To: Drives team
Subject: Kick-off, servo kit for small machine builders

Our automation brand sells online to people who build or refit small machines. They want one servo drive for the control cabinet and two servo motors of different torque, run one at a time from the same drive. We plan 20,000 sets a year at a factory cost of about €320 a set.

**Drive**
- 3 x 380 V, 1.5 kW, 5.5 A continuous and 15 A peak, so that it also serves larger motors. Logic supply 24 V.
- IP20, in a cabinet at up to 40 °C.
- At most 245 mm high, 75 mm wide and 220 mm deep.
- It hangs on our existing M5 pattern: one screw above, two 30 mm apart, 210 mm below it.
- EtherCAT and RS-232. I/O, RS-232, motor feedback and a second encoder use our present 9- and 15-way D-sub leads.
- It must show when it still holds a dangerous charge.
- Whatever wears out first must come out with the boards left in place.

**Motors**
- 1.4 N m rated and 4.2 N m peak; 0.9 and 2.7 N m. Both run at 3,000 rpm.
- Machine side: 60 mm pilot, four M6 screws on an 82 mm circle, 16 mm k6 shafts.
- The larger motor has a 30 mm shaft for clamping couplings, and often sits on an oily gearbox. The smaller has a 25 mm shaft for pulleys with a 5 mm key.
- 250 N of radial load, 12.5 mm ahead of the mounting face, for 15,000 hours at 3,000 rpm.
- At most 120 mm long behind the mounting face. IP54.
- Angle known within one turn at switch-on, to 0.1°.
- Our cable sets end in M23 plugs for the larger motor and M20 for the smaller.
- The axes are level or balanced.

**Shipping**
The set weighs at most 6 kg and travels by parcel. It must survive a 0.8 m drop in its box, because a loose part inside means a return.

---

## What the ratings ask for

The motors give 1.4 x 314 = 440 W and 0.9 x 314 = 283 W. The drive's 1.5 kW is therefore set by the larger motors that it must also serve. Rectified 380 V is 380 x 1.414 = 537 V, and braking lifts it further, so I choose 1,200 V semiconductors and two 400 V capacitors in series.

The 250 N side load acts 24.5 mm ahead of the front bearing's middle. It is worse in the short motor, whose bearings stand 47 mm apart: 250 x (47 + 24.5) / 47 = 380 N on the front bearing.

## Too many sockets for one column

Three power and logic headers and four D-subs, stacked on one board's edge, take about 244 mm. The display needs another 28 mm, and the brief allows 245 mm in all. So three boards stand on edge behind the front panel, each with its own sockets.

The power board is the deepest, at the closed side. The control board ends 82 mm behind the panel, and the feedback board at 29.5 mm. The stepped depths let the heat sink come close to the power module while the front stays full of sockets. EtherCAT goes to the underside, and a display board lies flat behind the window.

## Cooling 1.5 kW in a narrow box

I take the loss as 3 % of 1.5 kW, or 45 W. Without a fan, even a sink that fills the brief's 245 x 75 mm has only about 0.25 m² of fins. At 5 W/m²K it would run 45 / (0.25 x 5) = 36 K warm, or 76 °C in a 40 °C cabinet, right beside the capacitors. A 40 mm fan under the fins costs less than that extra metal and capacitor life.

The sink is one A380 die casting with the mounting plate, the fan's bay and the boards' posts. An extruded sink conducts better, but needs a separate plate and seven separate posts. At 20,000 a year and €320 a set, the casting wins. Its base has four levels, the front two to clear the control and feedback boards:

- The module's pad comes within 12 mm of the power board's face.
- The rear bay leaves room for 45 mm capacitors, with a pocket that gives 5 mm over their vents.
- The fins over the module are 40 mm tall, which suits the fan.

The pad and the posts are milled in one set-up, so that the module lies flat while its board rests on the studs.

## A cover that insulates

The power board's back is 3.6 mm from the cover's side wall. An earthed steel cover would need another insulating layer there, so the cover is moulded in PC-ABS V0 with a 2.4 mm side. It slides on from the front. Two tongues and two latches hold it until four M3 screws are in.

The mains and motor pins stand 5.4 and 7.2 mm deep in cells of their own. A neon lamp shows through a light pipe while the bus is charged. A 150 ohm, 50 W resistor takes braking energy from 680 V on. That is 680² / 150 = 3.1 kW in bursts, but only 50 W on average, so hard cycles need an outside resistor.

## One motor in two lengths

Two separate motor designs would double the tools. Two equal motors would spend 25 g more magnet on the smaller one for torque that nobody asked for. So both share flange, rear shield, cover, laminations, bearings and boards, and the stacks are 40 and 25 mm long.

The rotor is 36 mm across its magnets. At 18 kPa of shear in the air gap, torque is 18,000 x 2π x 0.018² x 0.040 = 1.47 N m, and 0.92 N m at 25 mm. Twelve teeth and ten poles allow one short coil on each tooth, 80 turns of 0.4 mm wire. The estimated 1.6 A rated and 4.8 A peak lie well inside the drive's 5.5 and 15 A. But 1.6 A in 0.126 mm² is 12.7 A/mm², which is high, so the stator must shed its heat well.

## Getting heat and torque into the housing

The welded lamination pack is shrunk into an extruded 6063 housing. It is at most 0.175 mm too large for the bore, and heating the housing by 160 K opens it by 62 x 23e-6 x 160 = 0.23 mm, so the pack drops in. When hot, the aluminium outgrows the steel, and the loosest fit nearly loses its grip. A small key then carries the torque: 4.2 / 0.0313 = 134 N, or about 12 MPa on the straight part of its flank, against a yield of some 170 MPa. The tightest fit's stress in the 2.65 mm wall behind the key's groove is still to be calculated.

Extrusion also gives the corner reliefs for the M6 heads and the channels for four long M3 screws, which clamp flange, housing and rear shield together. The three castings of each motor are A380.

## Shaft, bearings and no brake

The C45 shaft runs in a 6003 at the front, locked both ways, and a 6001 at the rear, which slides under a wave washer. With a 6.0 kN rating, the front bearing lasts (6,000 / 380)³ = 3,940 million turns, or about 21,900 hours at 3,000 rpm. Nominal bending peaks in the 17 mm journal at 250 x 24.5 / 482 = 13 MPa.

The long motor has a plain shaft and a lip seal against gearbox oil. As drawn, the seal's open side faces the bearing, so it must be turned round. The short one has a 5 mm keyway and relies on its bearing's own seals. A brake would add some 35 mm and take the long motor past 120 mm. Level or balanced axes don't need one.

## Knowing the angle

A disc magnet on the shaft's end turns before a sensor board. An optical encoder would cost more and mind the dust. A brass holder keeps the magnet off the steel shaft. The sensor is absolute within one turn and doesn't count turns, so a machine with more travel must home.

## Leads, assembly and service

Flat cables join the drive's boards from the open top, and a stacking connector joins control and feedback. The boards go on to the sink one after another, and the module is tightened through holes in the power board.

The fan hangs on its guard. With the cover off and the fan unplugged, two screws release both from below, and the boards stay. A bead of silicone holds each 50 g capacitor, so that its pins don't take a parcel's fall alone.

In each motor, phase leads run from one elbow to a plug on the winding's ring board, and an earth lead to a post. A flat lead joins the other elbow to the encoder board. All are reached under the rear cover.

## Check against the brief

- **Drive size:** met; 220 x 66.7 x 199.9 mm, over the earth screw's head, within 245 x 75 x 220 mm.
- **Motor length:** met; 107.5 and 92.5 mm, with 120 mm allowed.
- **Mass:** not shown; 5.45 kg is an estimate, under a tenth below 6 kg, and every piece must be added up.
- **Machine, shaft and cabinet interfaces, plugs and sockets:** met as drawn. The shafts' ends are held between 16.001 and 16.012 mm, which is k6; a lower limit of 16.000 would miss it by 0.001 mm.
- **Bearing life:** met for fatigue by calculation, 21,900 hours against 15,000 in the worse motor. The grease's life must still be found for the running temperature.
- **Drive's 24 V logic, 1.5 kW, 5.5 A and 15 A at 40 °C:** to be tested, after a heat sum that adds the braking resistor's 50 W. On a stiff mains at full power, the capacitors' ripple calls for an outside line reactor, which the buyer has yet to be asked about.
- **Motor torques at 3,000 rpm:** to be tested, winding heat above all, which has to be worked out first.
- **Angle to 0.1°:** to be tested after calibration; absolute within one turn by layout.
- **IP20:** to be tested with the finger.
- **IP54:** to be tested. The short motor's shaft exit is the weak spot. If it leaks, it needs the long motor's seal.
- **Charge lamp and fan service:** laid out, but not shown. The lamp's circuit must keep it lit down to 60 V, and a life sum must show that the capacitors outlast the fan.
- **0.8 m drop:** to be tested.
- **€320:** not costed; parts and tools need pricing at 20,000 sets. The shared motor parts, the single sink casting and the magnetic encoder serve it.

The drive has no mains filter and no safe torque off. Both stay open until the buyer says whether they must be built in. A machine that needs them must add a filter and a stop contactor in the mains. After that opens, the charged bus can still turn the motor, so the machine's guards must stay locked for the two minutes that the bus takes to run down.

design.py (build123d, millimetres) builds the pieces and their assembly, and ends with product, the parts list, where each made piece names the folder of its shop programs. Its other words: bodies: what moves as one, the first standing still; joins: how the copies of a body hold; joints: a tree, each at 0 in the pose drawn; cables: drawn only; order: each copy with the way it comes from, and how far; show: about six seconds of the product at work; stands: false if it is held, hung or bolted down; mounted: what a wall, door or bench holds; yearly: how many are made in a year; spec: the ratings, loads, sizes and flows of such a product; drives: what moves each axis; tools: tool points with their payload; tolerances: datums, sizes and fits that matter, by piece. Part 1 of 3:

FILE: design.py
"""A book-format AC servo drive (3 x 380 V, 5.5 A) with two 70 mm servo motors.

The drive's pieces share one frame: X is the depth behind the front panel, Y the height, Z the way across from the ribbed side.
The motors' pieces lie along Z, which runs back from the flange face, with Y up.
"""

import math
from functools import cache
from itertools import pairwise

from build123d import *


# ---- Drive: outline and mounting plate
HEIGHT, WIDTH, DEPTH = 220, 66.7, 195.5
TAB = 10.5  # the plate stands out above the cover, and as far below it
BOTTOM, TOP, MIDDLE = TAB, HEIGHT - TAB, HEIGHT / 2
PLATE_W, PLATE_T, PLATE_R = 66, 4.5, 4
PLATE_SIDE = (WIDTH - PLATE_W) / 2
PLATE_FRONT = DEPTH - PLATE_T
MOUNT_D, MOUNT_IN, MOUNT_PITCH = 5.5, 5, 30  # for three M5 cabinet screws

# ---- Drive: cover
COVER_DEPTH, SIDE_WALL, FRONT_WALL, END_WALL = 190.8, 2.4, 3, 2.9
FRONT_DRAFT, END_DRAFT, FRONT_R, EDGE_R = 0.55, 1, 1.5, 1
GROOVES, GROOVE_FIRST, GROOVE_PITCH, GROOVE_W, GROOVE_DEEP = 26, 14.5, 6.4, 2.6, 0.6
VENTS, VENT_FIRST, VENT_PITCH, VENT_W = 28, 20.5, 6, 2
VENT_ROW, REAR_VENT_ROW, REAR_VENTS = (7, 27), (31, 44.5), 6
COVER_STEPS = [(29, 41), (84.5, 33), (143, 55.5)]  # from this depth on, the top reaches so far across
COVER_SCREWS = [(24, 38.5), (173, 50.2)]  # depth, across
SPOT_D, SPOT_DEEP = 7.8, 0.8
LATCHES = [MIDDLE - 57, MIDDLE + 57]
LATCH_W, LATCH_T, LATCH_ROOT, LATCH_SLIT, LATCH_BITE, LATCH_EYE = 14, 1.2, 184, 2, 0.8, (191.2, 193.8, 9.5)
LATCH_TIP, LATCH_LEAD, LATCH_ENTRY = DEPTH - 0.1, 1.2, 0.8  # the tip's end and the length of its bevel; the bevel of the plate's notch
TONGUE_AT, TONGUE_W, TONGUE_SET, TONGUE_LEAD, TONGUE_PLAY = 15, 10, 1.2, 1.5, 0.15  # top and bottom each guide the cover in a slot of the plate
RELIEF = (1, 16)  # the side's rear edge stands back beside each corner
WINDOW = (2.2, 64.5, 179.2, 207.4)  # across from, to; height from, to
WINDOW_T, WINDOW_SET = 0.3, 0.4  # smoke-tinted film that the digits shine through, and the depth of its bed
KEYS, KEY_HEIGHT, KEY_D, KEY_RISE = [25.3 + 8.7 * k for k in range(4)], 185.2, 7.6, 0.5
KEY_SWITCH_H = 8  # a key dips 0.1 to the stem and 0.25 more to close it; a stem that stands high lifts the film and stays open
DIGITS_AT, DIGITS = (35, 197.6), (30, 14, 7.2)
WELLS = [(6, 21.4, 132.6, 178), (22.8, 38.8, 137.5, 173), (41.8, 58, 137.5, 173), (41.8, 58, 91.2, 134.8)]
WELL_DEEP = 1.5
HEADER_WINDOWS = [(7.3, 20.2, 110, 129), (7.3, 23, 74, 106), (7.3, 17.6, 14.8, 71.6)]
LATCH_NOTCHES = [(22, 26.2, 95.5, 99.5), (22, 26.2, 81, 85), (17, 19.8, 56.7, 60.7), (17, 19.8, 25.5, 29.5)]
EARTH_WINDOW, EARTH_RECESS = (35.4, 49.6, 24.7, 39.3), (49, 62, 24.7, 39.3)
LAMP_AT, LAMP_DEPTH, LAMP, PIPE_D, PIPE_RIB = (3.7, 67), 6, (3, 8), 2, 0.04  # the neon charge lamp shines through a light pipe in the dimple beside the mains header
DIMPLES, DIMPLE_D, DIMPLE_DEEP = [(3.7, 176), (3.7, 128.2), (3.7, 103.7), LAMP_AT, (38.5, 131.8)], 2.4, 0.9

# ---- Drive: heat sink
FINS = [32.5 + 10.5 * k for k in range(15)]
FIN_TIP, FIN_TOP, FIN_DRAFT, FIN_R = 3, 66.3, 1.5, 3
SINK_END, SINK_DRAFT = 13.6, 1
STOCK = 0.4  # on cast faces that are machined
WING, FRONT_BASE, PAD, BAY = (63, FIN_TOP), (38.5, 43.5), (19.6, 26), (54.5, 59.5)  # the base's four levels, inner and outer face
PAD_FINS = (5, 11)  # the fins that wall the module's pad
WING_FRONT, POST_D, LUG_W, LUG_H, ROOT_R = 3.8, 6.5, 6.4, 9.5, 2

# ---- Drive: boards and what they carry
BOARD_T, BOARD_FRONT, BOARD_BOTTOM = 1.6, 3.8, 14.5
POWER_STUD, FEEDBACK_STUD, BAY_STUD, STUD_TAIL = 15, 18, 40, 6
POWER_BACK = 6
POWER_FACE = POWER_BACK + BOARD_T
CONTROL_BACK = POWER_FACE + POWER_STUD
CONTROL_FACE = CONTROL_BACK + BOARD_T
FEEDBACK_BACK = CONTROL_FACE + FEEDBACK_STUD
FEEDBACK_FACE = FEEDBACK_BACK + BOARD_T
DISPLAY_BACK, DISPLAY_NOTCH = 9.6, 178.6
POWER_SIZE, CONTROL_SIZE, FEEDBACK_SIZE, DISPLAY_SIZE = (189, 205.5), (82, 188), (29.5, 79, 177), (4, 62.5, 179.5, 205.8)
FEEDBACK_POSTS, CONTROL_POSTS, BAY_POSTS = [(23, 98), (23, 172)], [(39, 22), (76, 150)], [(183, 22), (183, 190)]
CONTROL_SCREWS, STUD_POSTS = [FEEDBACK_POSTS[0], CONTROL_POSTS[1]], [FEEDBACK_POSTS[1], CONTROL_POSTS[0]]  # only those far from the module go on to the power board
BOND_POST, BOND_HOLE = (23, 110), 8  # the motor's earth: one stud, seated on the casting, which passes the other boards freely
EARTHED_POSTS = [BOND_POST, *STUD_POSTS]
DISPLAY_SCREWS = [(58.2, 184), (58.2, 201.4)]
MODULE_AT, MODULE, MODULE_SCREW_PITCH, MODULE_EAR, ACCESS_D = (FINS[8], 95), (48, 56.7), 53, 1, 9
MODULE_SCREWS = [(MODULE_AT[0] + side * MODULE_SCREW_PITCH / 2, MODULE_AT[1]) for side in (-1, 1)]
MODULE_PILOTS, PILOT_HOLE, PILOT_CLEAR = [(x, y) for x in (-21.25, 21.25) for y in (-25.5, 25.5)], (2, 8.5), 2.8  # four screws hold the board to the module and spare its pins
MODULE_BOARD_SCREWS = [(MODULE_AT[0] + x, MODULE_AT[1] + y) for x, y in MODULE_PILOTS]
CAPACITORS, CAPACITOR, CAN_CLEAR, VENT_ROOM = [(169, 134), (169, 168)], (30, 45), 3, 5  # a can that is 2 too long still has 3 round it and over its vent
RESISTOR_AT, RESISTOR, RESISTOR_PAD, RESISTOR_EAR = ((FINS[13] + FINS[14]) / 2, 69), (28, 49, 14.8), 2, 2.6
RESISTOR_HOLES, RESISTOR_TAGS = (21.4, 39.7), 72.5  # the mounting of a 50 W aluminium-housed resistor, and its length over the tags
RESISTOR_SCREWS = [tuple(at + side * pitch / 2 for at, pitch in zip(RESISTOR_AT, RESISTOR_HOLES)) for side in (-1, 1)]
SHEET, SHEET_T = (50.5, 45), 0.5
SHEETS_AT = [(85.5, 20.5, PAD[0]), (85.5, 124.5, PAD[0]), (28, 38, CONTROL_BACK)]  # on the pad beside the module, and on the control board over the mains fuses
FAN, FAN_T, FAN_HOLES, FAN_SEAT, FAN_FLOOR, FAN_GAP, FAN_ROOM = 40, 15, 32, 17.2, 24, 0.5, 46
GUARD_T, GUARD_W, GUARD_EAR, GUARD_LEG, GUARD_PITCH, GUARD_LUG = 1, 57, 6, 28, 50, 6  # the guard carries the fan, and its leg closes the duct to the fins
FAN_NOTCH = (131.5, 135.5, 20)  # from, to and top of the open notch that the fan's leads lie in
EARTH_AT, EARTH_TAB, EARTH_T, EARTH_SCREWS = (43, 32), (13, 12.7, 29), 2, [(14, 32), (24, 32)]
EARTH_BUSH, EARTH_BUSH_HOLE = (7, 3.2), 5.5  # an M4 rivet bush behind the tab
WASHER_T, WAVE_T, SPRING_T = 0.8, 0.5, 1.2  # ISO 7089 M4, DIN 137 and DIN 7980 M4, as tightened
DSUB_AXIS, DSUB_FACE, DSUB_TALL, DSUB_ROW = 6.3, 2.2, 12.5, 155.3
DSUB_POSTS = {9: 25, 15: 33.3}  # IEC 60807-3 shells E and A, with 4-40 UNC jack posts
DSUB_LEG = (6.6, 1.9)  # depth and hole of the shell's two solder legs
DSUBS = [(15, POWER_FACE, DSUB_ROW), (9, CONTROL_FACE, DSUB_ROW), (9, FEEDBACK_FACE, DSUB_ROW), (15, FEEDBACK_FACE, 113)]
POWER_PITCH, LOGIC_PITCH = 7.62, 5.08  # pluggable terminal blocks of these pitches
MAINS_AT, MOTOR_AT, LOGIC_AT, MOUTH = 43.2, 90, 119.5, -0.2  # the mouths stand just proud, so that the plugs seat on them
MAINS_HALF, EAR_W = 3 * POWER_PITCH - 0.4, 5.4
MAINS_PIN_TIP, MOTOR_PIN_TIP = 5.2, 7  # each pin stands so deep in a cell of its own that the IP2X finger can't touch it
RJ45_DEPTHS, RJ45, RJ45_MOUTH = [52.5, 72], (16, 21.3, 13.4), 13.8  # IEC 60603-7 sockets in the underside, their latches toward the open side
RIBBON_AT, RIBBON_WAYS = (62, 180), 30  # on both boards, mouth up at the control board's top edge
PANEL_PLUG_AT, PANEL_WAYS = {"control": (31.5, 181), "display": (39, KEY_HEIGHT)}, 10
RIBBON_PLUG, PANEL_PLUG = (6, 11), (4.5, 9)  # width and length of a header with its plug
STACK_AT, STACK_WAYS, STACK_SOCKET = (23, 141), 20, 8.5
FAN_PLUG_AT, FAN_PLUG_H, BRAKE_PLUG_AT = (158, 20), 9.8, (162, 36)  # in the deep bay, which is open below

# ---- Motors: IEC 60072-type flange, pilot 60 j6, holes on a circle of 82, shaft 16 k6
FLANGE, FLANGE_T, FLANGE_R, PILOT_D, PILOT_H, BOLT_CIRCLE, BOLT_HOLE = 70, 7, 6, 60, 2.5, 82, 6.6
POCKET, POCKET_FLOOR, RIBS, RIB_W, RIB_BELOW = (21, 27.4), 0.5, 8, 1.6, 0.3
TIE_AT, TIE_HOLE, TIE_BORE, TIE_SEAT = (-19, 30.5), 3.4, 6.5, 3.4
TIE_CHANNEL = 4  # the tie screws' ways through the housing stay as extruded
BODY, BODY_FLAT, NOTCH, NOTCH_LIP, NOTCH_R = 69, 20.5, 23.3, 31.3, 5.6
LONG_STACK, SHORT_STACK, LONG_SHAFT, SHORT_SHAFT = 40, 25, 30, 25
SHAFT_D, SHAFT_THREAD, SHAFT_TAP, SHAFT_SINK, KEYWAY = 16, 5, 12.5, 3.3, (5, 14, 3, 4)  # DIN 6885 keyway: width, length, depth, from the tip
SHIELD_L, SHIELD_STEP, SHIELD_TOP, RAMP, TAIL_FOOT = 31, 20, 36, 5.5, (12, 33.5)
LID_T, LID_CROWN, LID_BEVEL, GASKET_T, GASKET_SET = 2, 4.5, 6, 0.5, 0.4
FOAM_T, LID_FOOT, LID_FOOT_D, FOAM_HOLE = 1.5, 1, 5.2, 5.6  # the cover is screwed down on four feet, which leave its foam squeezed by a third
ELBOW_X, ELBOW_Z, FOOT, FOOT_T, FOOT_HOLES = 17.5, 18, 25.4, 2.5, 19.8  # the 25 mm flange of M23 receptacles
ROUND_AXIS, MITRE_AXIS, ELBOW_MOUTH, ELBOW_BORE = 17.3, 22, 28.5, 15
LEFT_AT, RIGHT_AT = (-174, -112), (-80, -101)

# ---- Motors: inside
FRONT_BEARING, REAR_BEARING = (17, 35, 10), (12, 28, 8)  # sealed 6003 and 6001, the rear one
SHAFT_FIT, JOURNAL_PRESS, REAR_FLOAT = 0.01, 0.01, 0.01  # k6 on the shaft's end, m5 under the bearings; H7 where the rear bearing slides
BEARING_AT, HUB_END, HUB_R, HUB_HOLE, WEB_BACK = 7, 19, 20.8, 30, 3.8
CLIP_T, CLIP_GROOVE, SHAFT_CLIP_T, SHAFT_CLIP_GROOVE = 1.5, (37, 1.6), 1, (16.2, 1.1)  # DIN 472 35 and DIN 471 17
SEAL_AT, SEAL_W, SEAL_GRIP = 0.4, 5, 0.2
REGISTER_D, REGISTER_DEEP, SPIGOT_L, SPIGOT_BORE, SPIGOT_PLAY = 64.5, 5, 4.5, 59.4, 0.04
RING_CORD, RING_ROOT, RING_GROOVE, RING_FROM = 1.5, 62, 2, 1.2
STACK_FROM, STACK_TO_SEAM, SHEET_STEEL, EXTRUDED_BORE = 26, 5, 0.5, 60
STATOR_D, STATOR_BORE, GLUE_GAP, TEETH, TOOTH_W, SLOT_MOUTH = 62, 37.4, 0.04, 12, 5, 1.8
SLOT = (20.1, 27.3, 27.85)  # from and to along the tooth, and the radius of its corner
SHRINK_FIT, STATOR_KEY, KEY_GROOVE = 0.09, (3, 0.6), (3.2, 0.85)  # the pack drops into the housing at 180 C, and is still tight at 100 C; width and height of its key
WELDS, WELD_NOTCH = 3, 1.6  # laser seams along the pack, in notches behind teeth
LINER_T, CAP_T, CAP_WALL, CAP_H, CAP_D, COIL_GAP = 0.2, 2, 1.1, 6.3, 58.2, 0.25
NEEDLE_LANE, LINER_LIP = 1.4, 3.2  # the lane stays free for the winder's needle; then the liner's lips are folded into it, and a wedge is driven between them
PEG_R, PEG_ANGLES, PEG_D, PEG_H = 28.5, (50, 150, 300), 0.9, 2.6  # they lead the winding board on to the coils' ends, one way only
PROBE_AT, PROBE, PROBE_TIP, PROBE_HOLE = (24, 135), (2.4, 12), 2.6, 7  # the temperature sensor lies between two coils' heads
COIL_LEAD, WINDING_BOARD = (25, 3.3, 0.8), (38, 57)
WINDING_PLUG_AT, WINDING_PITCH, WINDING_PLUG = (21.3, 45), 5, (4.5, 11)  # it stands through the shield's wall, and is plugged from the open rear
CORE_D, POLES, MAGNET_T, MAGNET_ARC, BANDAGE_T, CORE_KEY = 31, 10, 2.5, 30, 0.2, (3, 1.2)
CORE_HOLES, CORE_HOLE_D, CORE_HOLE_R, NIB = 5, 3, 11.7, (1.4, 0.6)
COLLAR_D, BALANCE, PRESS = 21, (34, 2.5), 0.04
REAR_BEARING_AT, WAVE_GAP, BULKHEAD_T, REAR_HUB_D, REAR_HUB_HOLE = -1, 1, 2, 34.6, 21  # from the shield's seam
STUB_D, STUB_END, HOLDER, SENSOR_MAGNET = 8, 15, (11.5, 9.5, 19.5), (10, 2.5)
MAGNET_POCKET = SENSOR_MAGNET[0] + 0.1
ENCODER_AT, ENCODER_D, ENCODER_POST_R, ENCODER_PLUG_AT, PROBE_PLUG_AT, ENCODER_PLUG = 22, 39, 15, (0, 11), (-13, -2), (4.2, 6)
EARTH_POST, EARTH_POST_TOP, TERMINAL_T, LEAD_SLOT = (-1, 24), 16, 0.8, (18.5, 24.7, 17)  # the slot: from and to along the radius, and its length
WEB = (6, 7.8)  # the shield's wall between the windings and the encoder
LID_SCREWS, LID_POST_D = [(x, y) for x in (-28.2, 28.2) for y in (-11, 11)], 8
BUSH_GRIP = 6.4  # the thickest wall that the snap bushes take

CUT = Mode.SUBTRACT
BULKHEAD = REAR_BEARING_AT + REAR_BEARING[2] + WAVE_GAP


def slope(degrees):
    return math.tan(math.radians(degrees))


def turned_by(point, degrees):
    c, s = math.cos(math.radians(degrees)), math.sin(math.radians(degrees))
    return (point[0] * c - point[1] * s, point[0] * s + point[1] * c, *point[2:])


def around(corners, count):
    return [turned_by(corner, 360 * k / count) for k in range(count) for corner in corners]


TIES = around([TIE_AT], 4)
CORINGS = TIES + [(-x, y) for x, y in TIES if y < 0]
BOLTS = around([turned_by((BOLT_CIRCLE / 2, 0), 45)], 4)
ENCODER_POSTS = around([(0, -ENCODER_POST_R)], 3)
PEGS = [turned_by((PEG_R, 0), angle) for angle in PEG_ANGLES]
PROBE_SPOT = turned_by((PROBE_AT[0], 0), PROBE_AT[1])
FOOT_SCREWS = around([(FOOT_HOLES / 2, FOOT_HOLES / 2)], 4)


# ---- Features that many pieces use

def profile(corners, plane=Plane.XY):
    """A sketch through corners (x, y), or (x, y, radius) where they are rounded."""
    with BuildSketch() as sketch:
        Polygon(*[c[:2] for c in corners], align=None)
        for radius in {c[2] for c in corners if len(c) > 2 and c[2]}:
            spots = [Vector(*c[:2]) for c in corners if c[2:] == (radius,)]
            fillet([v for v in sketch.vertices() if any((v.center() - s).length < 1e-6 for s in spots)], radius)
    return plane * sketch.sketch


def frame(x0, x1, y0, y1, radius=0):
    return [(x0, y0, radius), (x1, y0, radius), (x1, y1, radius), (x0, y1, radius)]


def block(x0, x1, y0, y1, z0, z1, mode=Mode.ADD):
    with Locations((x0, y0, z0)):
        Box(x1 - x0, y1 - y0, z1 - z0, align=Align.MIN, mode=mode)


def rods(spots, diameter, z0, z1, mode=Mode.ADD, plane=Plane.XY):
    with BuildSketch(plane.offset(z0)) as sketch:
        with Locations(*spots):
            Circle(diameter / 2)
    extrude(sketch.sketch, z1 - z0, mode=mode)


def posts(spots, diameter, root, tip, angle=2, mode=Mode.ADD):
    """Round bosses of that diameter at the tip, thicker toward the root."""
    radii = (diameter / 2 + abs(tip - root) * slope(angle), diameter / 2)
    with Locations(*[(x, y, (root + tip) / 2) for x, y in spots]):
        Cone(*(radii if tip > root else radii[::-1]), abs(tip - root), mode=mode)


def drafted(corners, root, tip, angle, mode=Mode.ADD):
    """An outline at the root, narrowing toward the tip."""
    with BuildPart(mode=Mode.PRIVATE) as pad:
        extrude(profile(corners, Plane.XY.offset(root)), tip - root)
        draft(pad.faces().filter_by(Plane.XY, reverse=True), Plane((0, 0, root), z_dir=(0, 0, tip - root)), angle)
    add(pad.part, mode=mode)


def spun(corners, mode=Mode.ADD):
    """Corners (radius, z) revolved about Z."""
    revolve(profile(corners, Plane.XZ), Axis.Z, mode=mode)


def ring(bore, outside, z0, z1, mode=Mode.ADD):
    spun(frame(bore / 2, outside / 2, z0, z1), mode)


def facing(point, way):
    return Plane(point, z_dir=way).location


def tapped(spots, thread, depth, plane=Plane.XY):
    """Blind threads that run from the plane against its normal; the drill goes two pitches further."""
    drill, end = (thread - PITCH[thread]) / 2, depth + 2 * PITCH[thread]
    section = [(0, 0), (thread / 2, 0), (thread / 2, -depth), (drill, -depth), (drill, -end), (0, -end - drill * slope(20))]
    for x, y in spots:
        place = plane.location * Pos(x, y)
        revolve(place * profile(section, Plane.XZ), Axis(place.position, plane.z_dir), mode=CUT)


PITCH = {2.5: 0.45, 3: 0.5, 4: 0.7, 5: 0.8}
ACROSS = Plane((0, 0, 0), x_dir=(0, 0, 1), z_dir=(-1, 0, 0))  # seen from the front panel: across, height
UPWARD = Plane((0, 0, 0), x_dir=(1, 0, 0), z_dir=(0, 1, 0))  # seen from above: X, -Z


def from_below(z):
    """Seen along +Z at that level: X, -Y."""
    return Plane((0, 0, z), x_dir=(1, 0, 0), z_dir=(0, 0, -1))


def flipped(spots):
    return [(x, -y) for x, y in spots]


# ---- Drive: heat sink

def fin_half(level):
    return FIN_TIP / 2 + (FIN_TOP - level) * slope(FIN_DRAFT)


def sink_inside():
    """The base's face toward the boards, from the rear to the front: (depth, across, radius)."""
    near, far, pad, lean = FINS[PAD_FINS[0]] - 1.2, FINS[PAD_FINS[1]] + 1.2, PAD[0] - STOCK, slope(FIN_DRAFT)
    return [(far + (BAY[0] - pad) * lean, BAY[0], 1.5), (far, pad, 1.2), (near, pad, 1.2), (near - (FRONT_BASE[0] - pad) * lean, FRONT_BASE[0], 1.5),
            (FINS[0] - 1.5, FRONT_BASE[0], 1.2), (FINS[0] - 1.5 - (WING[0] - FRONT_BASE[0]) * lean, WING[0], 1.5)]


def plate_face(across):
    """The plate's front face has draft both ways from the parting."""
    return PLATE_FRONT + abs(across - BAY[0]) * slope(SINK_DRAFT)


def end_wall(across):
    """Thickness of the cover's top and bottom."""
    return END_WALL - (across - SIDE_WALL) * slope(END_DRAFT)


def vent_pocket():
    """The bay's floor is sunk over the capacitors."""
    (x, low), (_, high), r = *CAPACITORS, CAPACITOR[0] / 2 + CAN_CLEAR
    return frame(x - r, x + r, low - r, high + r, r - 1)


GUARD_FRAME = Pos(MODULE_AT[0], FAN_SEAT, FAN_FLOOR) * Rot(-SINK_DRAFT, 0, 0) * Pos(0, 0, FAN / 2 + FAN_GAP) * Rot(90, 0, 0)  # on its drafted seats; its Z points down
FAN_SCREWS, GUARD_SCREWS = around([(FAN_HOLES / 2, FAN_HOLES / 2)], 4), around([(GUARD_PITCH / 2, 0)], 2)
VENT_FLOOR = POWER_FACE + CAPACITOR[1] + VENT_ROOM
BOARD_TAP, COVER_TAP = 6.8, 8


@cache
def heat_sink_casting():
    roots = [FRONT_BASE[1] if k < PAD_FINS[0] else PAD[1] if k < PAD_FINS[1] else BAY[1] for k in range(len(FINS))]
    low, high = BAY[0] - 2 * ROOT_R, BAY[1] + 2 * ROOT_R
    section = [(DEPTH - 2, low), (plate_face(low), low), (PLATE_FRONT, BAY[0], ROOT_R), *sink_inside(), (WING_FRONT, WING[0]), (WING_FRONT + 0.1, FIN_TOP)]
    for k, depth in enumerate(FINS):
        if k:
            section += [(depth - fin_half(roots[k - 1]), roots[k - 1], 1), (depth - FIN_TIP / 2, FIN_TOP, 0.7)]
        section += [(depth + FIN_TIP / 2, FIN_TOP, 0.7), (depth + fin_half(roots[k]), roots[k], 1)]
    section += [(plate_face(BAY[1]), BAY[1], ROOT_R), (plate_face(high), high), (DEPTH - 2, high)]
    lean = (FIN_TOP - PAD[0] + 1) * slope(SINK_DRAFT)
    ends = [(PAD[0] - 1, SINK_END), (FIN_TOP, SINK_END + lean, FIN_R), (FIN_TOP, HEIGHT - SINK_END - lean, FIN_R), (PAD[0] - 1, HEIGHT - SINK_END)]
    with BuildPart() as plate:
        extrude(profile(frame(-PLATE_SIDE - PLATE_W, -PLATE_SIDE, 0, HEIGHT, PLATE_R), Plane((PLATE_FRONT, 0, 0), x_dir=(0, 0, -1), z_dir=(1, 0, 0))), PLATE_T, taper=2)
        extrude(profile([(plate_face(w), w) for w in (0, BAY[0], WIDTH)] + [(PLATE_FRONT - 1, WIDTH), (PLATE_FRONT - 1, 0)], Plane.XZ), -HEIGHT, mode=CUT)
        with BuildSketch(ACROSS.offset(-DEPTH)):
            with Locations((WIDTH / 2, HEIGHT - MOUNT_IN)):
                Circle(MOUNT_D / 2 + PLATE_T * slope(3))
            with Locations((WIDTH / 2 - MOUNT_PITCH / 2, 0), (WIDTH / 2 + MOUNT_PITCH / 2, 0)):
                SlotCenterToCenter(2 * MOUNT_IN, MOUNT_D + 2 * PLATE_T * slope(3), rotation=90)
        extrude(amount=PLATE_T, taper=3, mode=CUT)
        with BuildSketch(ACROSS.offset(-DEPTH)):  # slots for the cover's tongues
            with Locations(*[(TONGUE_AT, MIDDLE + side * (TOP - MIDDLE - (END_WALL + TONGUE_SET) / 2)) for side in (-1, 1)]):
                grown = 2 * (TONGUE_PLAY + (DEPTH - plate_face(TONGUE_AT)) * slope(3))
                RectangleRounded(TONGUE_W + grown, END_WALL - TONGUE_SET + grown, 0.5)
        extrude(amount=PLATE_T, taper=3, mode=CUT)
        seat, entry = LATCH_T + 0.2, LATCH_T + 0.2 + LATCH_ENTRY
        notch = [(PLATE_FRONT, 0), (PLATE_FRONT, entry), (plate_face(entry), entry), (plate_face(entry) + LATCH_ENTRY, seat), (DEPTH, seat), (DEPTH, 0)]
        catch = [(plate_face(entry), entry), (LATCH_EYE[1] - 0.7, LATCH_T - LATCH_BITE), (LATCH_EYE[1] - 0.15, LATCH_T - LATCH_BITE), (LATCH_EYE[1] - 0.15, entry)]
        for height in LATCHES:  # a bevelled notch and a ramped catch for each of the cover's latches
            extrude(profile(notch, Plane.XZ.offset(-height)), LATCH_W / 2 + LATCH_SLIT, both=True, mode=CUT)
            extrude(profile(catch, Plane.XZ.offset(-height)), LATCH_EYE[2] / 2 - 0.5, both=True)
    with BuildPart() as sink:
        extrude(profile(section, Plane.XZ), -HEIGHT)
        extrude(profile(ends, ACROSS), -DEPTH, mode=Mode.INTERSECT)
        # The fan's bay, with a lug on each wall for its guard and a notch for its leads
        room = [(PAD[1], 0), (WIDTH, 0), (WIDTH, FAN_ROOM + lean), (PAD[1], FAN_ROOM)]
        extrude(profile(room, ACROSS.offset(-MODULE_AT[0])), MODULE_SCREW_PITCH / 2 + 0.5, both=True, mode=CUT)
        middle, half, seat = MODULE_AT[0], FAN / 2 + 1, FAN_SEAT + (PAD[1] - FAN_FLOOR) * slope(SINK_DRAFT)
        drafted(frame(middle - half, middle + half, 0, FAN_SEAT + FAN_T + 5, 0.8), PAD[1], FAN_FLOOR, 5, CUT)
        for x0, x1 in ((FINS[PAD_FINS[0]], middle - half - 0.2), (middle + half + 0.2, FINS[PAD_FINS[1]])):
            drafted(frame(x0, x1, seat, seat + GUARD_LUG, 1), PAD[1], FAN_FLOOR + FAN / 2 + 5, SINK_DRAFT)
        drafted(frame(*FAN_NOTCH[:2], 0, FAN_NOTCH[2], 1.8), FAN_FLOOR, PAD[0] - 1, 2, CUT)
        drafted(vent_pocket(), BAY[0] - 0.5, VENT_FLOOR, 10, CUT)
        add(plate.part)
        # Posts and lugs for the boards, the resistor, the earth tab and the cover
        posts(FEEDBACK_POSTS, POST_D, WING[0], FEEDBACK_FACE - STOCK, 1.5)
        posts([BOND_POST], POST_D, WING[0], POWER_FACE + BAY_STUD - STOCK, 1.5)
        posts(CONTROL_POSTS, POST_D, FRONT_BASE[0], CONTROL_FACE - STOCK)
        posts(BAY_POSTS, POST_D, BAY[0], POWER_FACE + BAY_STUD - STOCK)
        x, y = RESISTOR_AT
        drafted(frame(x - RESISTOR[0] / 2 - 1, PLATE_FRONT + 3, y - RESISTOR[1] / 2 - 1, y + RESISTOR[1] / 2 + 1, 2), BAY[0], BAY[0] - RESISTOR_PAD, 10)
        (x0, y), (x1, _) = EARTH_SCREWS
        drafted(frame(x0 - 3.7, x1 + 3.7, y - 3.7, y + 3.7, 3), WING[0], FRONT_BASE[0], 1.2)
        for (depth, across), root in zip(COVER_SCREWS, (WING[0], BAY[0])):
            top, half = TOP - end_wall(root), LUG_W / 2 + (root - across) * slope(END_DRAFT)
            for y0, y1 in ((top - LUG_H - 2, top), (HEIGHT - top, HEIGHT - top + LUG_H + 2)):
                drafted(frame(depth - half, depth + half, y0, y1, 1.2), root, across - 4, END_DRAFT)
        for across, height in DISPLAY_SCREWS:
            drafted(frame(DISPLAY_BACK - 0.04, DISPLAY_BACK + 13, height - 3.4, height + 3.4, 1), WING[0], across - 3.6, 1)
    return sink.part


def board_posts():
    """The level and the places of each kind of post; they are faced with the module's pad."""
    return [(CONTROL_FACE, CONTROL_POSTS), (FEEDBACK_FACE, FEEDBACK_POSTS), (POWER_FACE + BAY_STUD, [BOND_POST, *BAY_POSTS])]


def sink_threads():
    """Each set of blind M3 threads: (plane of their mouths, places on it, depth)."""
    sets = [(from_below(level), flipped(spots), BOARD_TAP) for level, spots in [*board_posts(), (FRONT_BASE[0], EARTH_SCREWS)]]
    for depth, across in COVER_SCREWS:
        top = TOP - end_wall(across) + 0.1
        sets += [(UPWARD.offset(top), [(depth, -across)], COVER_TAP), (Plane.XZ.offset(top - HEIGHT), [(depth, across)], COVER_TAP)]
    return sets + [(ACROSS.offset(0.1 - DISPLAY_BACK), DISPLAY_SCREWS, BOARD_TAP), (Plane(GUARD_FRAME), GUARD_SCREWS, COVER_TAP)]


def make_heat_sink():
    with BuildPart() as sink:
        add(heat_sink_casting())
        block(FINS[PAD_FINS[0]] - 3, FINS[PAD_FINS[1]] + 3, 0, HEIGHT, PAD[0] - 1, PAD[0], CUT)  # the module's pad is milled flat
        rods(MODULE_SCREWS, 4, PAD[0], PAD[1] + 1, CUT)
        for level, spots in board_posts():
            rods(spots, POST_D + 0.4, level - 1, level, CUT)
        rods(RESISTOR_SCREWS, 3, BAY[0] - RESISTOR_PAD, BAY[1] + 1, CUT)
        for plane, spots, depth in sink_threads():
            tapped(spots, 3, depth, plane)
    return sink.part


# ---- Drive: cover and window

def cover_room(rear=DEPTH + 1):
    """The room inside the cover, with the core's draft."""
    with BuildPart() as room:
        levels = [(w, FRONT_WALL - (w - SIDE_WALL) * slope(FRONT_DRAFT), end_wall(w)) for w in (SIDE_WALL, WIDTH + 1)]
        extrude(profile([(w, TOP - end) for w, _, end in levels] + [(w, BOTTOM + end) for w, _, end in levels[::-1]], ACROSS), -rear)
        extrude(profile([(front, w) for w, front, _ in levels] + [(-1, w) for w, _, _ in levels[::-1]], Plane.XZ), -HEIGHT, mode=CUT)
    return room.part


def front_cut(rectangles, deep, radius=0.4):
    extrude([profile(frame(*rectangle, radius), ACROSS).face() for rectangle in rectangles], -deep, mode=CUT)


def make_cover():
    through = FRONT_WALL + 0.2
    with BuildPart() as cover:
        block(0, COVER_DEPTH, BOTTOM, TOP, 0, WIDTH)
        fillet(cover.faces().sort_by(Axis.X)[0].edges(), FRONT_R)
        fillet(cover.faces().sort_by(Axis.Z)[0].edges().filter_by(Axis.X), EDGE_R)
        half, tip = TONGUE_W / 2, LATCH_TIP - TONGUE_LEAD
        tongue = [(COVER_DEPTH, -half), (tip, -half), (LATCH_TIP, TONGUE_LEAD - half), (LATCH_TIP, half - TONGUE_LEAD), (tip, half), (COVER_DEPTH, half)]
        extrude(profile([(x, TONGUE_AT + z) for x, z in tongue], Plane.XZ.offset(-MIDDLE)), TOP - MIDDLE - TONGUE_SET, both=True)
        add(cover_room(), mode=CUT)
        for low in (BOTTOM, TOP - RELIEF[1]):
            block(COVER_DEPTH - RELIEF[0], DEPTH, low, low + RELIEF[1], 0, SIDE_WALL, CUT)
        # Top and bottom step back to leave the fins open
        for (depth, across), end in zip(COVER_STEPS, [step[0] for step in COVER_STEPS[1:]] + [DEPTH]):
            block(depth, end, 0, HEIGHT, across, WIDTH, CUT)
        bend, (_, high), (_, low) = COVER_STEPS[1][0], *COVER_STEPS[:2]
        extrude(profile([(bend - 6, high + 1), (bend - 6, high), (bend - 1.5, high, 4), (bend + 0.5, low), (bend + 0.5, high + 1)], Plane.XZ), -HEIGHT, mode=CUT)
        block(bend + 4, COVER_STEPS[2][0] - 3, 0, MIDDLE, PAD[1], WIDTH, CUT)  # the fan's intake
        with BuildSketch(Plane.XZ):
            with Locations(*[(GROOVE_FIRST + k * GROOVE_PITCH, 0) for k in range(GROOVES)]):
                Trapezoid(GROOVE_W, GROOVE_DEEP, 65, align=(Align.CENTER, Align.MIN))
        extrude(amount=-HEIGHT, mode=CUT)
        # Vents
        depths = [VENT_FIRST + k * VENT_PITCH for k in range(VENTS)]
        under_sink = [d for d in depths if RJ45_DEPTHS[0] - 11 < d < COVER_STEPS[2][0]]
        rear_row = (depths[-REAR_VENTS:], REAR_VENT_ROW)
        for level, rows in ((TOP, [(depths, VENT_ROW), rear_row]),
                            (BOTTOM + END_WALL, [([d for d in depths if d not in under_sink], VENT_ROW), (under_sink, (VENT_ROW[0], PAD[0])), rear_row])):
            with BuildSketch(Plane.XZ.offset(-level)):
                for places, (start, end) in rows:
                    with Locations(*[(depth, (start + end) / 2) for depth in places]):
                        Rectangle(VENT_W, end - start)
            extrude(amount=END_WALL, mode=CUT)
        block(RJ45_DEPTHS[0] - 7.5, RJ45_DEPTHS[1] + 7.5, 0, BOTTOM + END_WALL, CONTROL_FACE, WIDTH, CUT)  # open to the edge, where a finger presses the plugs' latches
        rods(COVER_SCREWS, 3.4, -HEIGHT, 0, CUT, Plane.XZ)
        rods(COVER_SCREWS, SPOT_D, -TOP, SPOT_DEEP - TOP, CUT, Plane.XZ)
        rods(COVER_SCREWS, SPOT_D, -BOTTOM - SPOT_DEEP, -BOTTOM, CUT, Plane.XZ)
        for height in LATCHES:
            low, high = height - LATCH_W / 2, height + LATCH_W / 2
            block(LATCH_ROOT, DEPTH, low - LATCH_SLIT, high + LATCH_SLIT, 0, SIDE_WALL, CUT)
            latch = [(LATCH_ROOT, 0), (LATCH_TIP, 0), (LATCH_TIP, LATCH_T - LATCH_BITE), (LATCH_TIP - LATCH_LEAD, LATCH_T), (LATCH_ROOT, LATCH_T)]
            extrude(profile(latch, Plane.XZ.offset(-height)), LATCH_W / 2, both=True)
            block(*LATCH_EYE[:2], height - LATCH_EYE[2] / 2, height + LATCH_EYE[2] / 2, 0, LATCH_T, CUT)
        # Front panel
        front_cut([WINDOW], WINDOW_SET, 0.5)
        front_cut(WELLS, WELL_DEEP)
        front_cut([EARTH_RECESS], 1)
        front_cut([(2.6, 9, 12.8, 13.8)], 0.5, 0.2)
        front_cut([(7.3, 9.5, 12.8, 15.5)], 1.2, 0.2)
        front_cut(HEADER_WINDOWS + LATCH_NOTCHES + [EARTH_WINDOW], through)
        front_cut([(face - 0.2, face + DSUB_TALL + 0.3, height - DSUB_POSTS[ways] / 2 - 3.2, height + DSUB_POSTS[ways] / 2 + 3.2) for ways, face, height in DSUBS], through)
        x, y = DIGITS_AT
        front_cut([(x - DIGITS[0] / 2 - 0.4, x + DIGITS[0] / 2 + 0.4, y - DIGITS[1] / 2 - 0.4, y + DIGITS[1] / 2 + 0.4)], through)
        front_cut([(KEYS[0] - KEY_D / 2 - 1, KEYS[-1] + KEY_D / 2 + 1, KEY_HEIGHT - KEY_D / 2, y - 4)], through)  # the film is free round the keys, so that they dip
        rods(DIMPLES, DIMPLE_D, -DIMPLE_DEEP, 0, CUT, ACROSS)
        rods([LAMP_AT], PIPE_D, -through, 0, CUT, ACROSS)
    return cover.part


def key_domes(grown):
    """The embossed keys; grown by the film's thickness, they are its outer face."""
    with Locations(*[(key, KEY_HEIGHT, grown) for key in KEYS]):
        Cone(KEY_D / 2 - (WINDOW_T - grown) * 0.4, KEY_D / 2 - (WINDOW_T - grown) * 0.4 - KEY_RISE, KEY_RISE, align=(Align.CENTER, Align.CENTER, Align.MIN), mode=Mode.ADD if grown else CUT)


def make_window():
    with BuildPart() as window:
        extrude(profile(frame(WINDOW[0] + 0.2, WINDOW[1] - 0.2, WINDOW[2] + 0.2, WINDOW[3] - 0.2, 0.3)), WINDOW_T)
        key_domes(WINDOW_T)
        key_domes(0)
    return window.part


# ---- Drive: sheet parts

def earth_leg():
    """Across, the leg's outer face."""
    return FRONT_BASE[0] - EARTH_T


def make_earth_tab():
    wide, long, leg = EARTH_TAB
    z0, t = earth_leg(), EARTH_T
    with BuildPart() as tab:
        section = [(leg, z0), (0, z0, 1.5 * t), (0, z0 + long), (t, z0 + long), (t, z0 + t, 0.5 * t), (leg, z0 + t)]
        extrude(profile(section, Plane.XZ.offset(-EARTH_AT[1])), wide / 2, both=True)
        fillet(tab.faces().sort_by(Axis.Z)[-1].edges().filter_by(Axis.X) + tab.faces().sort_by(Axis.X)[-1].edges().filter_by(Axis.Z), 1.5)
        rods(EARTH_SCREWS, 3.4, z0, z0 + t, CUT)
        rods([EARTH_AT], EARTH_BUSH_HOLE, -t, 0, CUT, ACROSS)
    return tab.part


GUARD_SLOTS = [(y, 2 * math.sqrt(18.5 ** 2 - y ** 2) - 5) for y in (-13.5, -9, -4.5, 0, 4.5, 9, 13.5)]  # place, length
GUARD_SLOT_W = 3.2


def guard_outline(top, radius=0):
    """As wide as the fan at its foot, and as the bay from its ears up to that edge."""
    right = [(FAN / 2, -FAN / 2, 3), (FAN / 2, -GUARD_EAR, 1), (GUARD_W / 2, -GUARD_EAR, 3), (GUARD_W / 2, top, radius)]
    return right + [(-x, y, r) for x, y, r in right[::-1]]


def make_fan_guard():
    t, leg = GUARD_T, FAN / 2 + GUARD_T
    with BuildPart() as guard:
        section = [(0, -FAN / 2), (t, -FAN / 2), (t, leg + t, 2 * t), (-GUARD_LEG, leg + t), (-GUARD_LEG, leg), (0, leg, t)]
        extrude(profile(section, ACROSS), GUARD_W / 2, both=True)
        extrude(profile(guard_outline(leg + t)), GUARD_LEG, both=True, mode=Mode.INTERSECT)
        fillet(guard.faces().sort_by(Axis.Z)[0].edges().filter_by(Axis.Y), 2)
        with BuildSketch():
            for y, length in GUARD_SLOTS:
                with Locations((0, y)):
                    SlotCenterToCenter(length, GUARD_SLOT_W)
        extrude(amount=t, mode=CUT)
        rods(FAN_SCREWS + GUARD_SCREWS, 3.4, 0, t, CUT)
    return guard.part


def sheet_outline():
    return frame(0, SHEET[0], 0, SHEET[1], 2)


def make_insulating_sheet():
    with BuildPart() as sheet:
        extrude(profile(sheet_outline()), SHEET_T)
    return sheet.part


# ---- Boards, bare

def bare_board(corners, holes):
    with BuildPart() as board:
        extrude(profile(corners), BOARD_T)
        for spots, diameter in holes:
            rods(spots, diameter, 0, BOARD_T, CUT)
    return board.part


def notched(depth, top):
    """A board on edge, whose front corner is cut back to bear the display board."""
    return [(BOARD_FRONT, BOARD_BOTTOM), (depth, BOARD_BOTTOM), (depth, top), (DISPLAY_BACK, top), (DISPLAY_BACK, DISPLAY_NOTCH, 1), (BOARD_FRONT, DISPLAY_NOTCH)]


def dsub_legs(face):
    return [(DSUB_LEG[0], height + side * DSUB_POSTS[ways] / 2) for ways, level, height in DSUBS if level == face for side in (-1, 1)]


# The large holes that parts stand in: (places, diameter)
POWER_PINS = [(dsub_legs(POWER_FACE), DSUB_LEG[1]), ([(x + side, y) for x, y in CAPACITORS for side in (-5, 5)], 2), ([(MODULE_AT[0], MODULE_AT[1] + 11.2)], 6),
              (MODULE_BOARD_SCREWS, PILOT_CLEAR), ([(BRAKE_PLUG_AT[0] + side, BRAKE_PLUG_AT[1]) for side in (-3.96, 3.96)], 1.7)]
RJ45_PEG, RJ45_LEG = (5.7, 10.9, 3.25), (7.75, 13.95, 1.6)  # from the middle of the mouth, and the hole
CONTROL_PINS = [(dsub_legs(CONTROL_FACE), DSUB_LEG[1]), *(([(depth + side * x, RJ45_MOUTH + y) for depth in RJ45_DEPTHS for side in (-1, 1)], hole) for x, y, hole in (RJ45_PEG, RJ45_LEG))]


def make_power_board():
    return bare_board(notched(*POWER_SIZE), [(EARTHED_POSTS + BAY_POSTS, 3.2), (MODULE_SCREWS, ACCESS_D), *POWER_PINS])


def make_control_board():
    return bare_board(notched(*CONTROL_SIZE), [(FEEDBACK_POSTS + CONTROL_POSTS, 3.2), ([BOND_POST], BOND_HOLE), *CONTROL_PINS])


def make_feedback_board():
    return bare_board(frame(BOARD_FRONT, *FEEDBACK_SIZE), [(FEEDBACK_POSTS, 3.2), ([BOND_POST], BOND_HOLE), (dsub_legs(FEEDBACK_FACE), DSUB_LEG[1])])


def make_display_board():
    return bare_board(frame(*DISPLAY_SIZE), [(DISPLAY_SCREWS, 3.2)])


def make_encoder_board():
    with BuildPart() as board:
        rods([(0, 0)], ENCODER_D, 0, BOARD_T)
        rods(ENCODER_POSTS, 2.7, 0, BOARD_T, CUT)
    return board.part


COIL_LEADS = around([(COIL_LEAD[0], -COIL_LEAD[1]), (COIL_LEAD[0], COIL_LEAD[1])], TEETH)
PHASE_LEADS = [turned_by((WINDING_PLUG_AT[0], k * WINDING_PITCH), WINDING_PLUG_AT[1]) for k in (-1, 0, 1)]


def make_winding_board():
    with BuildPart() as board:
        ring(*WINDING_BOARD, 0, BOARD_T)
        rods(COIL_LEADS + PHASE_LEADS, COIL_LEAD[2] + 0.2, 0, BOARD_T, CUT)
        rods(PEGS, PEG_D + 0.3, 0, BOARD_T, CUT)
        rods([PROBE_SPOT], PROBE[0] + 0.1, 0, BOARD_T, CUT)
    return board.part


# ---- Drive: bought parts. Those on a board stand on its face at z = 0, their mouths toward -X

def d_outline(ways, grown):
    """The D of a socket, (above the board, along the row)."""
    half, tall = (DSUB_POSTS[ways] - 8.7) / 2 + grown, 3.95 + grown
    short = half - 2 * tall * slope(10)
    return [(DSUB_AXIS + z, y, 2.2 + grown) for z, y in ((-tall, -short), (tall, -half), (tall, half), (-tall, short))]


def jack_posts(ways):
    return [(DSUB_AXIS, side * DSUB_POSTS[ways] / 2) for side in (-1, 1)]


def make_dsub_shell(ways):
    with BuildPart() as shell:
        half = DSUB_POSTS[ways] / 2 + 2.9
        extrude(profile(frame(0.05, DSUB_TALL + 0.05, -half, half, 1), ACROSS.offset(-DSUB_FACE)), -1)
        extrude(profile(d_outline(ways, 0), ACROSS.offset(-DSUB_FACE)), 5.8)
        extrude(profile(d_outline(ways, -0.45), ACROSS.offset(-DSUB_FACE - 1)), 7, mode=CUT)
        rods(jack_posts(ways), 3.1, -DSUB_FACE - 1, 0, CUT, ACROSS)
    return shell.part


def make_dsub_body(ways):
    with BuildPart() as body:
        half, long_row = DSUB_POSTS[ways] / 2 + 2.9, (ways + 1) // 2
        block(DSUB_FACE + 1, 8.5, -half, half, 0, DSUB_TALL)
        block(8.5, 15.6, 6 - half, half - 6, 0, 10)
        extrude(profile(d_outline(ways, -0.45), ACROSS.offset(-DSUB_FACE - 1)), 7.1)
        sockets = [(DSUB_AXIS + side * 1.42, (k - (count - 1) / 2) * 2.77) for side, count in ((1, long_row), (-1, long_row - 1)) for k in range(count)]
        rods(sockets, 1.3, -1, 5, CUT, ACROSS)
        rods(jack_posts(ways), 2.85, -8.5, -DSUB_FACE - 1, CUT, ACROSS)
    return body.part


def make_jack_post():
    with BuildPart() as post:
        with BuildSketch():
            RegularPolygon(4.75 / 2, 6, major_radius=False)
        extrude(amount=4.8)
        spun([(0, 0), (2.8, 0), (2.8, 4.1), (2.2, 4.8), (0, 4.8)], Mode.INTERSECT)
        rods([(0, 0)], 2.85, -5, 0)
        spun([(0, 1), (1.2, 1), (1.2, 4.3), (1.7, 4.8), (0, 4.8)], CUT)
    return post.part


def row(count, pitch):
    return [(k - (count - 1) / 2) * pitch for k in range(count)]


def make_mains_header():
    with BuildPart() as header:
        block(MOUTH, 13, -MAINS_HALF, MAINS_HALF, 0, 8.6)
        for y in row(6, POWER_PITCH):
            block(MOUTH, 11, y - 2.6, y + 2.6, 1.6, 7.7, CUT)
        rods([(4.6, y) for y in row(6, POWER_PITCH)], 1.1, -11, -MAINS_PIN_TIP, Mode.ADD, ACROSS)
    return header.part


def make_header_flange():
    """The threaded ear at each end of the mains header."""
    with BuildPart() as ear:
        block(0, 13, -EAR_W / 2, EAR_W / 2, 0, 8.6)
        rods([(4.6, 0)], 3.6, -7, 0, CUT, ACROSS)
    return ear.part


def make_header_nut():
    with BuildPart() as nut:
        rods([(4.6, 0)], 3.6, -7, -MOUTH, Mode.ADD, ACROSS)
        rods([(4.6, 0)], 2.1, -6, -MOUTH, CUT, ACROSS)
    return nut.part


def make_motor_header():
    with BuildPart() as header:
        half = 2 * POWER_PITCH + 0.3
        block(MOUTH, 15, -half, half, 0, 14.2)
        for y in row(4, POWER_PITCH):
            block(MOUTH, 12, y - 3.3, y + 3.3, 3.6, 13.2, CUT)
            block(MOUTH, 12, y - 3.3, y + 3.3, 0.8, 2.8, CUT)
            block(MOTOR_PIN_TIP, 12, y - 0.4, y + 0.4, 7, 9.8)
    return header.part

def make_logic_header():
    with BuildPart() as header:
        half = 1.5 * LOGIC_PITCH + 1.3
        block(MOUTH, 13, -half, half, 0, 12)
        for y in row(3, LOGIC_PITCH):
            block(MOUTH, 9, y - 0.7, y + 0.7, 10, 11.6, CUT)  # a keyway beside each pair of cells
            for z in (3.4, 8.6):
                extrude(profile(frame(z - 2.2, z + 2.2, y - 2.1, y + 2.1, 1.2), ACROSS.offset(-9)), 9 - MOUTH, mode=CUT)
                block(2.5, 9, y - 0.4, y + 0.4, z - 0.4, z + 0.4)
    return header.part


def make_rj45():
    """Its mouth looks toward -Y."""
    with BuildPart() as jack:
        block(-RJ45[0] / 2, RJ45[0] / 2, 0, RJ45[1], 0, RJ45[2])
        block(-5.95, 5.95, 0, 14, 2.4, 9.3, CUT)
        block(-3.1, 3.1, 0, 14, 9.3, 12.3, CUT)
    return jack.part


def make_light_pipe():
    """Its head lies in the dimple, its neck grips in the panel, and its end looks at the lamp's tip."""
    with BuildPart() as pipe:
        r, end = PIPE_D / 2, LAMP_DEPTH - 0.6
        spun([(0, 0.4), (DIMPLE_D / 2 - 0.05, 0.4, 0.3), (DIMPLE_D / 2 - 0.05, DIMPLE_DEEP), (r + PIPE_RIB, DIMPLE_DEEP), (r + PIPE_RIB, FRONT_WALL), (r - 0.1, FRONT_WALL + 1), (r - 0.1, end), (0, end)])
    return pipe.part


def make_plug(ways, pitch, wide, tall):
    """A keyed, shrouded header with its lead's plug in it, the row along X."""
    with BuildPart() as plug:
        half = (ways - 1) * pitch / 2 + 2
        block(-half, half, -wide / 2, wide / 2, 0, tall - 2)
        block(0.6 - half, half - 0.6, 0.5 - wide / 2, wide / 2 - 0.5, tall - 2, tall)
        block(-1, 1, wide / 2 - 0.5, wide / 2, tall - 2, tall)
    return plug.part


def make_stack_strip(tall):
    """One half of the board-to-board connector."""
    with BuildPart() as strip:
        block(-2.5, 2.5, -STACK_WAYS * 2.54 / 4, STACK_WAYS * 2.54 / 4, 0, tall)
    return strip.part


def make_power_module():
    """Its base lies on the sink, and its steel ears are screwed down."""
    with BuildPart() as module:
        tall = PAD[0] - POWER_FACE
        extrude(profile(frame(-MODULE[0] / 2 + 2.5, MODULE[0] / 2 - 2.5, -MODULE[1] / 2, MODULE[1] / 2, 2)), tall)
        rods(MODULE_PILOTS, MODULE[0] - 2 * MODULE_PILOTS[-1][0], 0, tall)
        with BuildSketch(Plane.XY.offset(tall - MODULE_EAR)):
            SlotCenterToCenter(MODULE_SCREW_PITCH, 9.8)
        extrude(amount=MODULE_EAR)
        rods([(x - MODULE_AT[0], 0) for x, _ in MODULE_SCREWS], 4.5, 0, tall, CUT)
        rods(MODULE_PILOTS, PILOT_HOLE[0], 0, PILOT_HOLE[1], CUT)
    return module.part


def make_capacitor():
    with BuildPart() as can:
        r, tall = CAPACITOR[0] / 2, CAPACITOR[1]
        spun([(0, 0), (r, 0, 1), (r, 3), (r - 0.8, 4), (r, 5), (r, tall, 1.5), (0, tall)])
    return can.part


def make_braking_resistor():
    with BuildPart() as resistor:
        wide, long, tall = RESISTOR
        block(-tall / 2, tall / 2, -long / 2, long / 2, -tall, 0)
        block(-wide / 2, 0, -long / 2, 10 - long / 2, -RESISTOR_EAR, 0)
        block(0, wide / 2, long / 2 - 10, long / 2, -RESISTOR_EAR, 0)
        for x in row(3, 4):
            block(x - 1, x + 1, -long / 2, long / 2, -tall, 1.5 - tall, CUT)
        rods([(0, tall / 2)], 2.5, -RESISTOR_TAGS / 2, RESISTOR_TAGS / 2, Mode.ADD, UPWARD)
        rods([(x - RESISTOR_AT[0], y - RESISTOR_AT[1]) for x, y in RESISTOR_SCREWS], 3.2, -tall, 0, CUT)
    return resistor.part


def make_fan_frame():
    with BuildPart() as fan:
        extrude(profile(frame(-FAN / 2, FAN / 2, -FAN / 2, FAN / 2, 3)), FAN_T)
        rods([(0, 0)], FAN - 2, 0, FAN_T, CUT)
        rods([(0, 0)], 19, 0, 2)
        with PolarLocations(14, 4, 45):
            Box(11, 2, 2, align=(Align.CENTER, Align.CENTER, Align.MIN))
        rods([(0, 0)], 15, 2, 11)
        rods(FAN_SCREWS, 3.4, 0, FAN_T, CUT)
    return fan.part


def make_fan_wheel():
    with BuildPart() as wheel:
        with PolarLocations(13.5, 7):
            with Locations((0, 0, 8.2)):
                Box(10, 0.8, 11, rotation=(35, 0, 0))
        rods([(0, 0)], FAN - 3.4, 3, 13.4, Mode.INTERSECT)
        spun([(7.55, 2.5), (10, 2.5), (10, 13.6, 1), (0, 13.6), (0, 11.1), (7.55, 11.1)])
    return wheel.part


def make_bush(hole):
    """Slit, so that it goes round the leads and snaps into their hole; its collar lies below z = 0."""
    with BuildPart() as bush:
        r = hole / 2
        spun([(r - 0.7, -0.5), (r + 1.2, -0.5), (r + 1.2, 0), (r, 0), (r, BUSH_GRIP), (r + 0.3, BUSH_GRIP), (r - 0.3, BUSH_GRIP + 1.2), (r - 0.7, BUSH_GRIP + 1.2)])
        block(-0.5, 0.5, 0, hole, -1, 2 * BUSH_GRIP, CUT)
    return bush.part


def make_digits():
    with BuildPart() as digits:
        Box(*DIGITS, align=(Align.CENTER, Align.CENTER, Align.MIN))
    return digits.part


def make_key_switch():
    with BuildPart() as switch:
        block(-3, 3, -3, 3, 0, 3.5)
        rods([(0, 0)], 3.5, 3.5, KEY_SWITCH_H)
    return switch.part


def make_stud(length):
    """Hexagon 5.5, M3 inside at z = length, M3 tail below z = 0."""
    with BuildPart() as stud:
        with BuildSketch():
            RegularPolygon(5.5 / 2, 6, major_radius=False)
        extrude(amount=length)
        rods([(0, 0)], 3, -STUD_TAIL, 0)
        rods([(0, 0)], 3, length - 8, length, CUT)
    return stud.part


# ---- Standard screws, rings and bearings

def make_pan_screw(thread, length):
    """ISO 7045."""
    head, tall = {2.5: (5, 2.1), 3: (5.6, 2.4), 4: (8, 3.1)}[thread]
    with BuildPart() as screw:
        spun([(0, -length), (0.38 * thread, -length), (thread / 2, 0.12 * thread - length), (thread / 2, 0), (head / 2, 0), (head / 2, tall, 0.55 * tall), (0, tall)])
        for angle in (0, 90):
            extrude(profile([(-0.28 * head, tall), (0, 0.3 * tall), (0.28 * head, tall)], Plane.XZ.rotated((0, 0, angle))), 0.06 * head, both=True, mode=CUT)
    return screw.part


def make_cap_screw(thread, length):
    """ISO 4762."""
    head, key = {2.5: (4.5, 2), 3: (5.5, 2.5), 4: (7, 3)}[thread]
    with BuildPart() as screw:
        spun([(0, -length), (0.38 * thread, -length), (thread / 2, 0.12 * thread - length), (thread / 2, 0), (head / 2, 0), (head / 2, 0.9 * thread), (0.45 * head, thread), (0, thread)])
        with BuildSketch(Plane.XY.offset(thread)):
            RegularPolygon(key / 2, 6, major_radius=False)
        extrude(amount=-0.55 * thread, mode=CUT)
    return screw.part


def make_button_screw():
    """ISO 7380 M3 x 8."""
    with BuildPart() as screw:
        spun([(0, -8), (1.14, -8), (1.5, -7.64), (1.5, 0), (2.85, 0), (2.85, 0.4), (2.2, 1.3, 2), (1.3, 1.65), (0, 1.65)])
        with BuildSketch(Plane.XY.offset(1.65)):
            RegularPolygon(1, 6, major_radius=False)
        extrude(amount=-1.1, mode=CUT)
    return screw.part


def make_tapping_screw():
    """2.5 x 8, for plastics."""
    with BuildPart() as screw:
        spun([(0, -8), (0.25, -8), (1.25, -6), (1.25, 0), (2.4, 0), (2.4, 2.05, 1), (0, 2.05)])
        for angle in (0, 90):
            extrude(profile([(-1.3, 2.05), (0, 0.6), (1.3, 2.05)], Plane.XZ.rotated((0, 0, angle))), 0.3, both=True, mode=CUT)
    return screw.part


def make_nut():
    """ISO 4032 M3."""
    with BuildPart() as nut:
        with BuildSketch():
            RegularPolygon(5.5 / 2, 6, major_radius=False)
        extrude(amount=2.4)
        spun([(1.5, 0), (2.7, 0), (3.3, 0.35), (3.3, 2.05), (2.7, 2.4), (1.5, 2.4)], Mode.INTERSECT)
    return nut.part


def make_washer(bore, outside, thick):
    with BuildPart() as washer:
        ring(bore, outside, 0, thick)
    return washer.part


def make_rivet_bush():
    """Its serrated spigot lies below z = 0."""
    with BuildPart() as bush:
        ring(4, EARTH_BUSH[0], 0, EARTH_BUSH[1])
        ring(4, EARTH_BUSH_HOLE + PRESS, -EARTH_T, 0)
    return bush.part


def race(bearing):
    return bearing[0] + 0.32 * (bearing[1] - bearing[0])


def make_inner_ring(bearing):
    with BuildPart() as inner:
        r0, r1, wide = bearing[0] / 2, race(bearing) / 2, bearing[2]
        spun([(r0, 0.3), (r0 + 0.3, 0), (r1, 0), (r1, wide), (r0 + 0.3, wide), (r0, wide - 0.3)])
        ring(race(bearing) - 2, bearing[1], bearing[2] / 2 - 1.5, bearing[2] / 2 + 1.5, CUT)
    return inner.part


def make_outer_ring(bearing):
    r0, r1, wide = race(bearing) / 2 + 0.05, bearing[1] / 2, bearing[2]
    face = [(r0, 0.7), (r0 + 0.6, 0.7), (r0 + 1, 0.2), (r0 + 2, 0.2), (r0 + 2.4, 0.8), (r0 + 3, 0.8), (r0 + 3.2, 0), (r1 - 0.3, 0), (r1, 0.3)]
    with BuildPart() as outer:
        spun(face + [(r, wide - z) for r, z in face[::-1]])
        ring(race(bearing) - 1.9, 2 * r0 + 1, wide / 2 - 1.48, wide / 2 + 1.48)
    return outer.part


def make_bore_clip():
    """DIN 472, 35 x 1.5."""
    with BuildPart() as clip:
        with BuildSketch():
            Circle(CLIP_GROOVE[0] / 2)
            with Locations((0, -0.7)):
                Circle(15.6, mode=CUT)
            with Locations((-5, -15), (5, -15)):
                Circle(2.4)
                Circle(1, mode=CUT)
            with Locations((0, -17)):
                Rectangle(5.4, 8, mode=CUT)
        extrude(amount=CLIP_T)
    return clip.part


def make_shaft_clip():
    """DIN 471, 17 x 1."""
    with BuildPart() as clip:
        with BuildSketch():
            with Locations((0, 0.4)):
                Circle(10)
            with Locations((-2.6, -9.7), (2.6, -9.7)):
                Circle(1.8)
                Circle(0.85, mode=CUT)
            Circle(SHAFT_CLIP_GROOVE[0] / 2, mode=CUT)
            with Locations((0, -10)):
                Rectangle(1.8, 6, mode=CUT)
        extrude(amount=SHAFT_CLIP_T)
    return clip.part


def make_wave_washer():
    """Three waves, 2 mm high when free; it preloads both bearings."""
    strip = 0.3
    rims = [Edge.make_spline([turned_by((r, 0, (WAVE_GAP - strip) * (1 + math.cos(math.radians(30 * k))) / 2), 10 * k) for k in range(36)], periodic=True) for r in (11.6, 13.8)]
    with BuildPart() as washer:
        add(Solid.extrude(Face.make_surface_from_curves(*rims), (0, 0, strip)))
    return washer.part


def make_o_ring(bore, cord):
    with BuildPart() as o_ring:
        Torus((bore + cord) / 2, cord / 2)
    return o_ring.part


def make_seal_case():
    with BuildPart() as case:
        spun([(10.6, 0), (16, 0, 0.5), (16, SEAL_W - 0.5), (15.4, SEAL_W - 0.5), (15.4, 0.6), (10.6, 0.6)])
    return case.part


def make_seal_lip():
    r0, r1 = FRONT_BEARING[0] / 2 - SEAL_GRIP, (FRONT_BEARING[1] + SEAL_GRIP) / 2
    with BuildPart() as lip:
        spun([(16, 0.5), (r1, 0.8), (r1, SEAL_W), (14.8, SEAL_W), (14.8, 1.3), (10.4, 1.3), (9.6, 3.6), (r0, 3.3), (r0, 2.8), (9.6, 0.6), (15.4, 0.6), (15.4, SEAL_W - 0.5), (16, SEAL_W - 0.5)])
    return lip.part
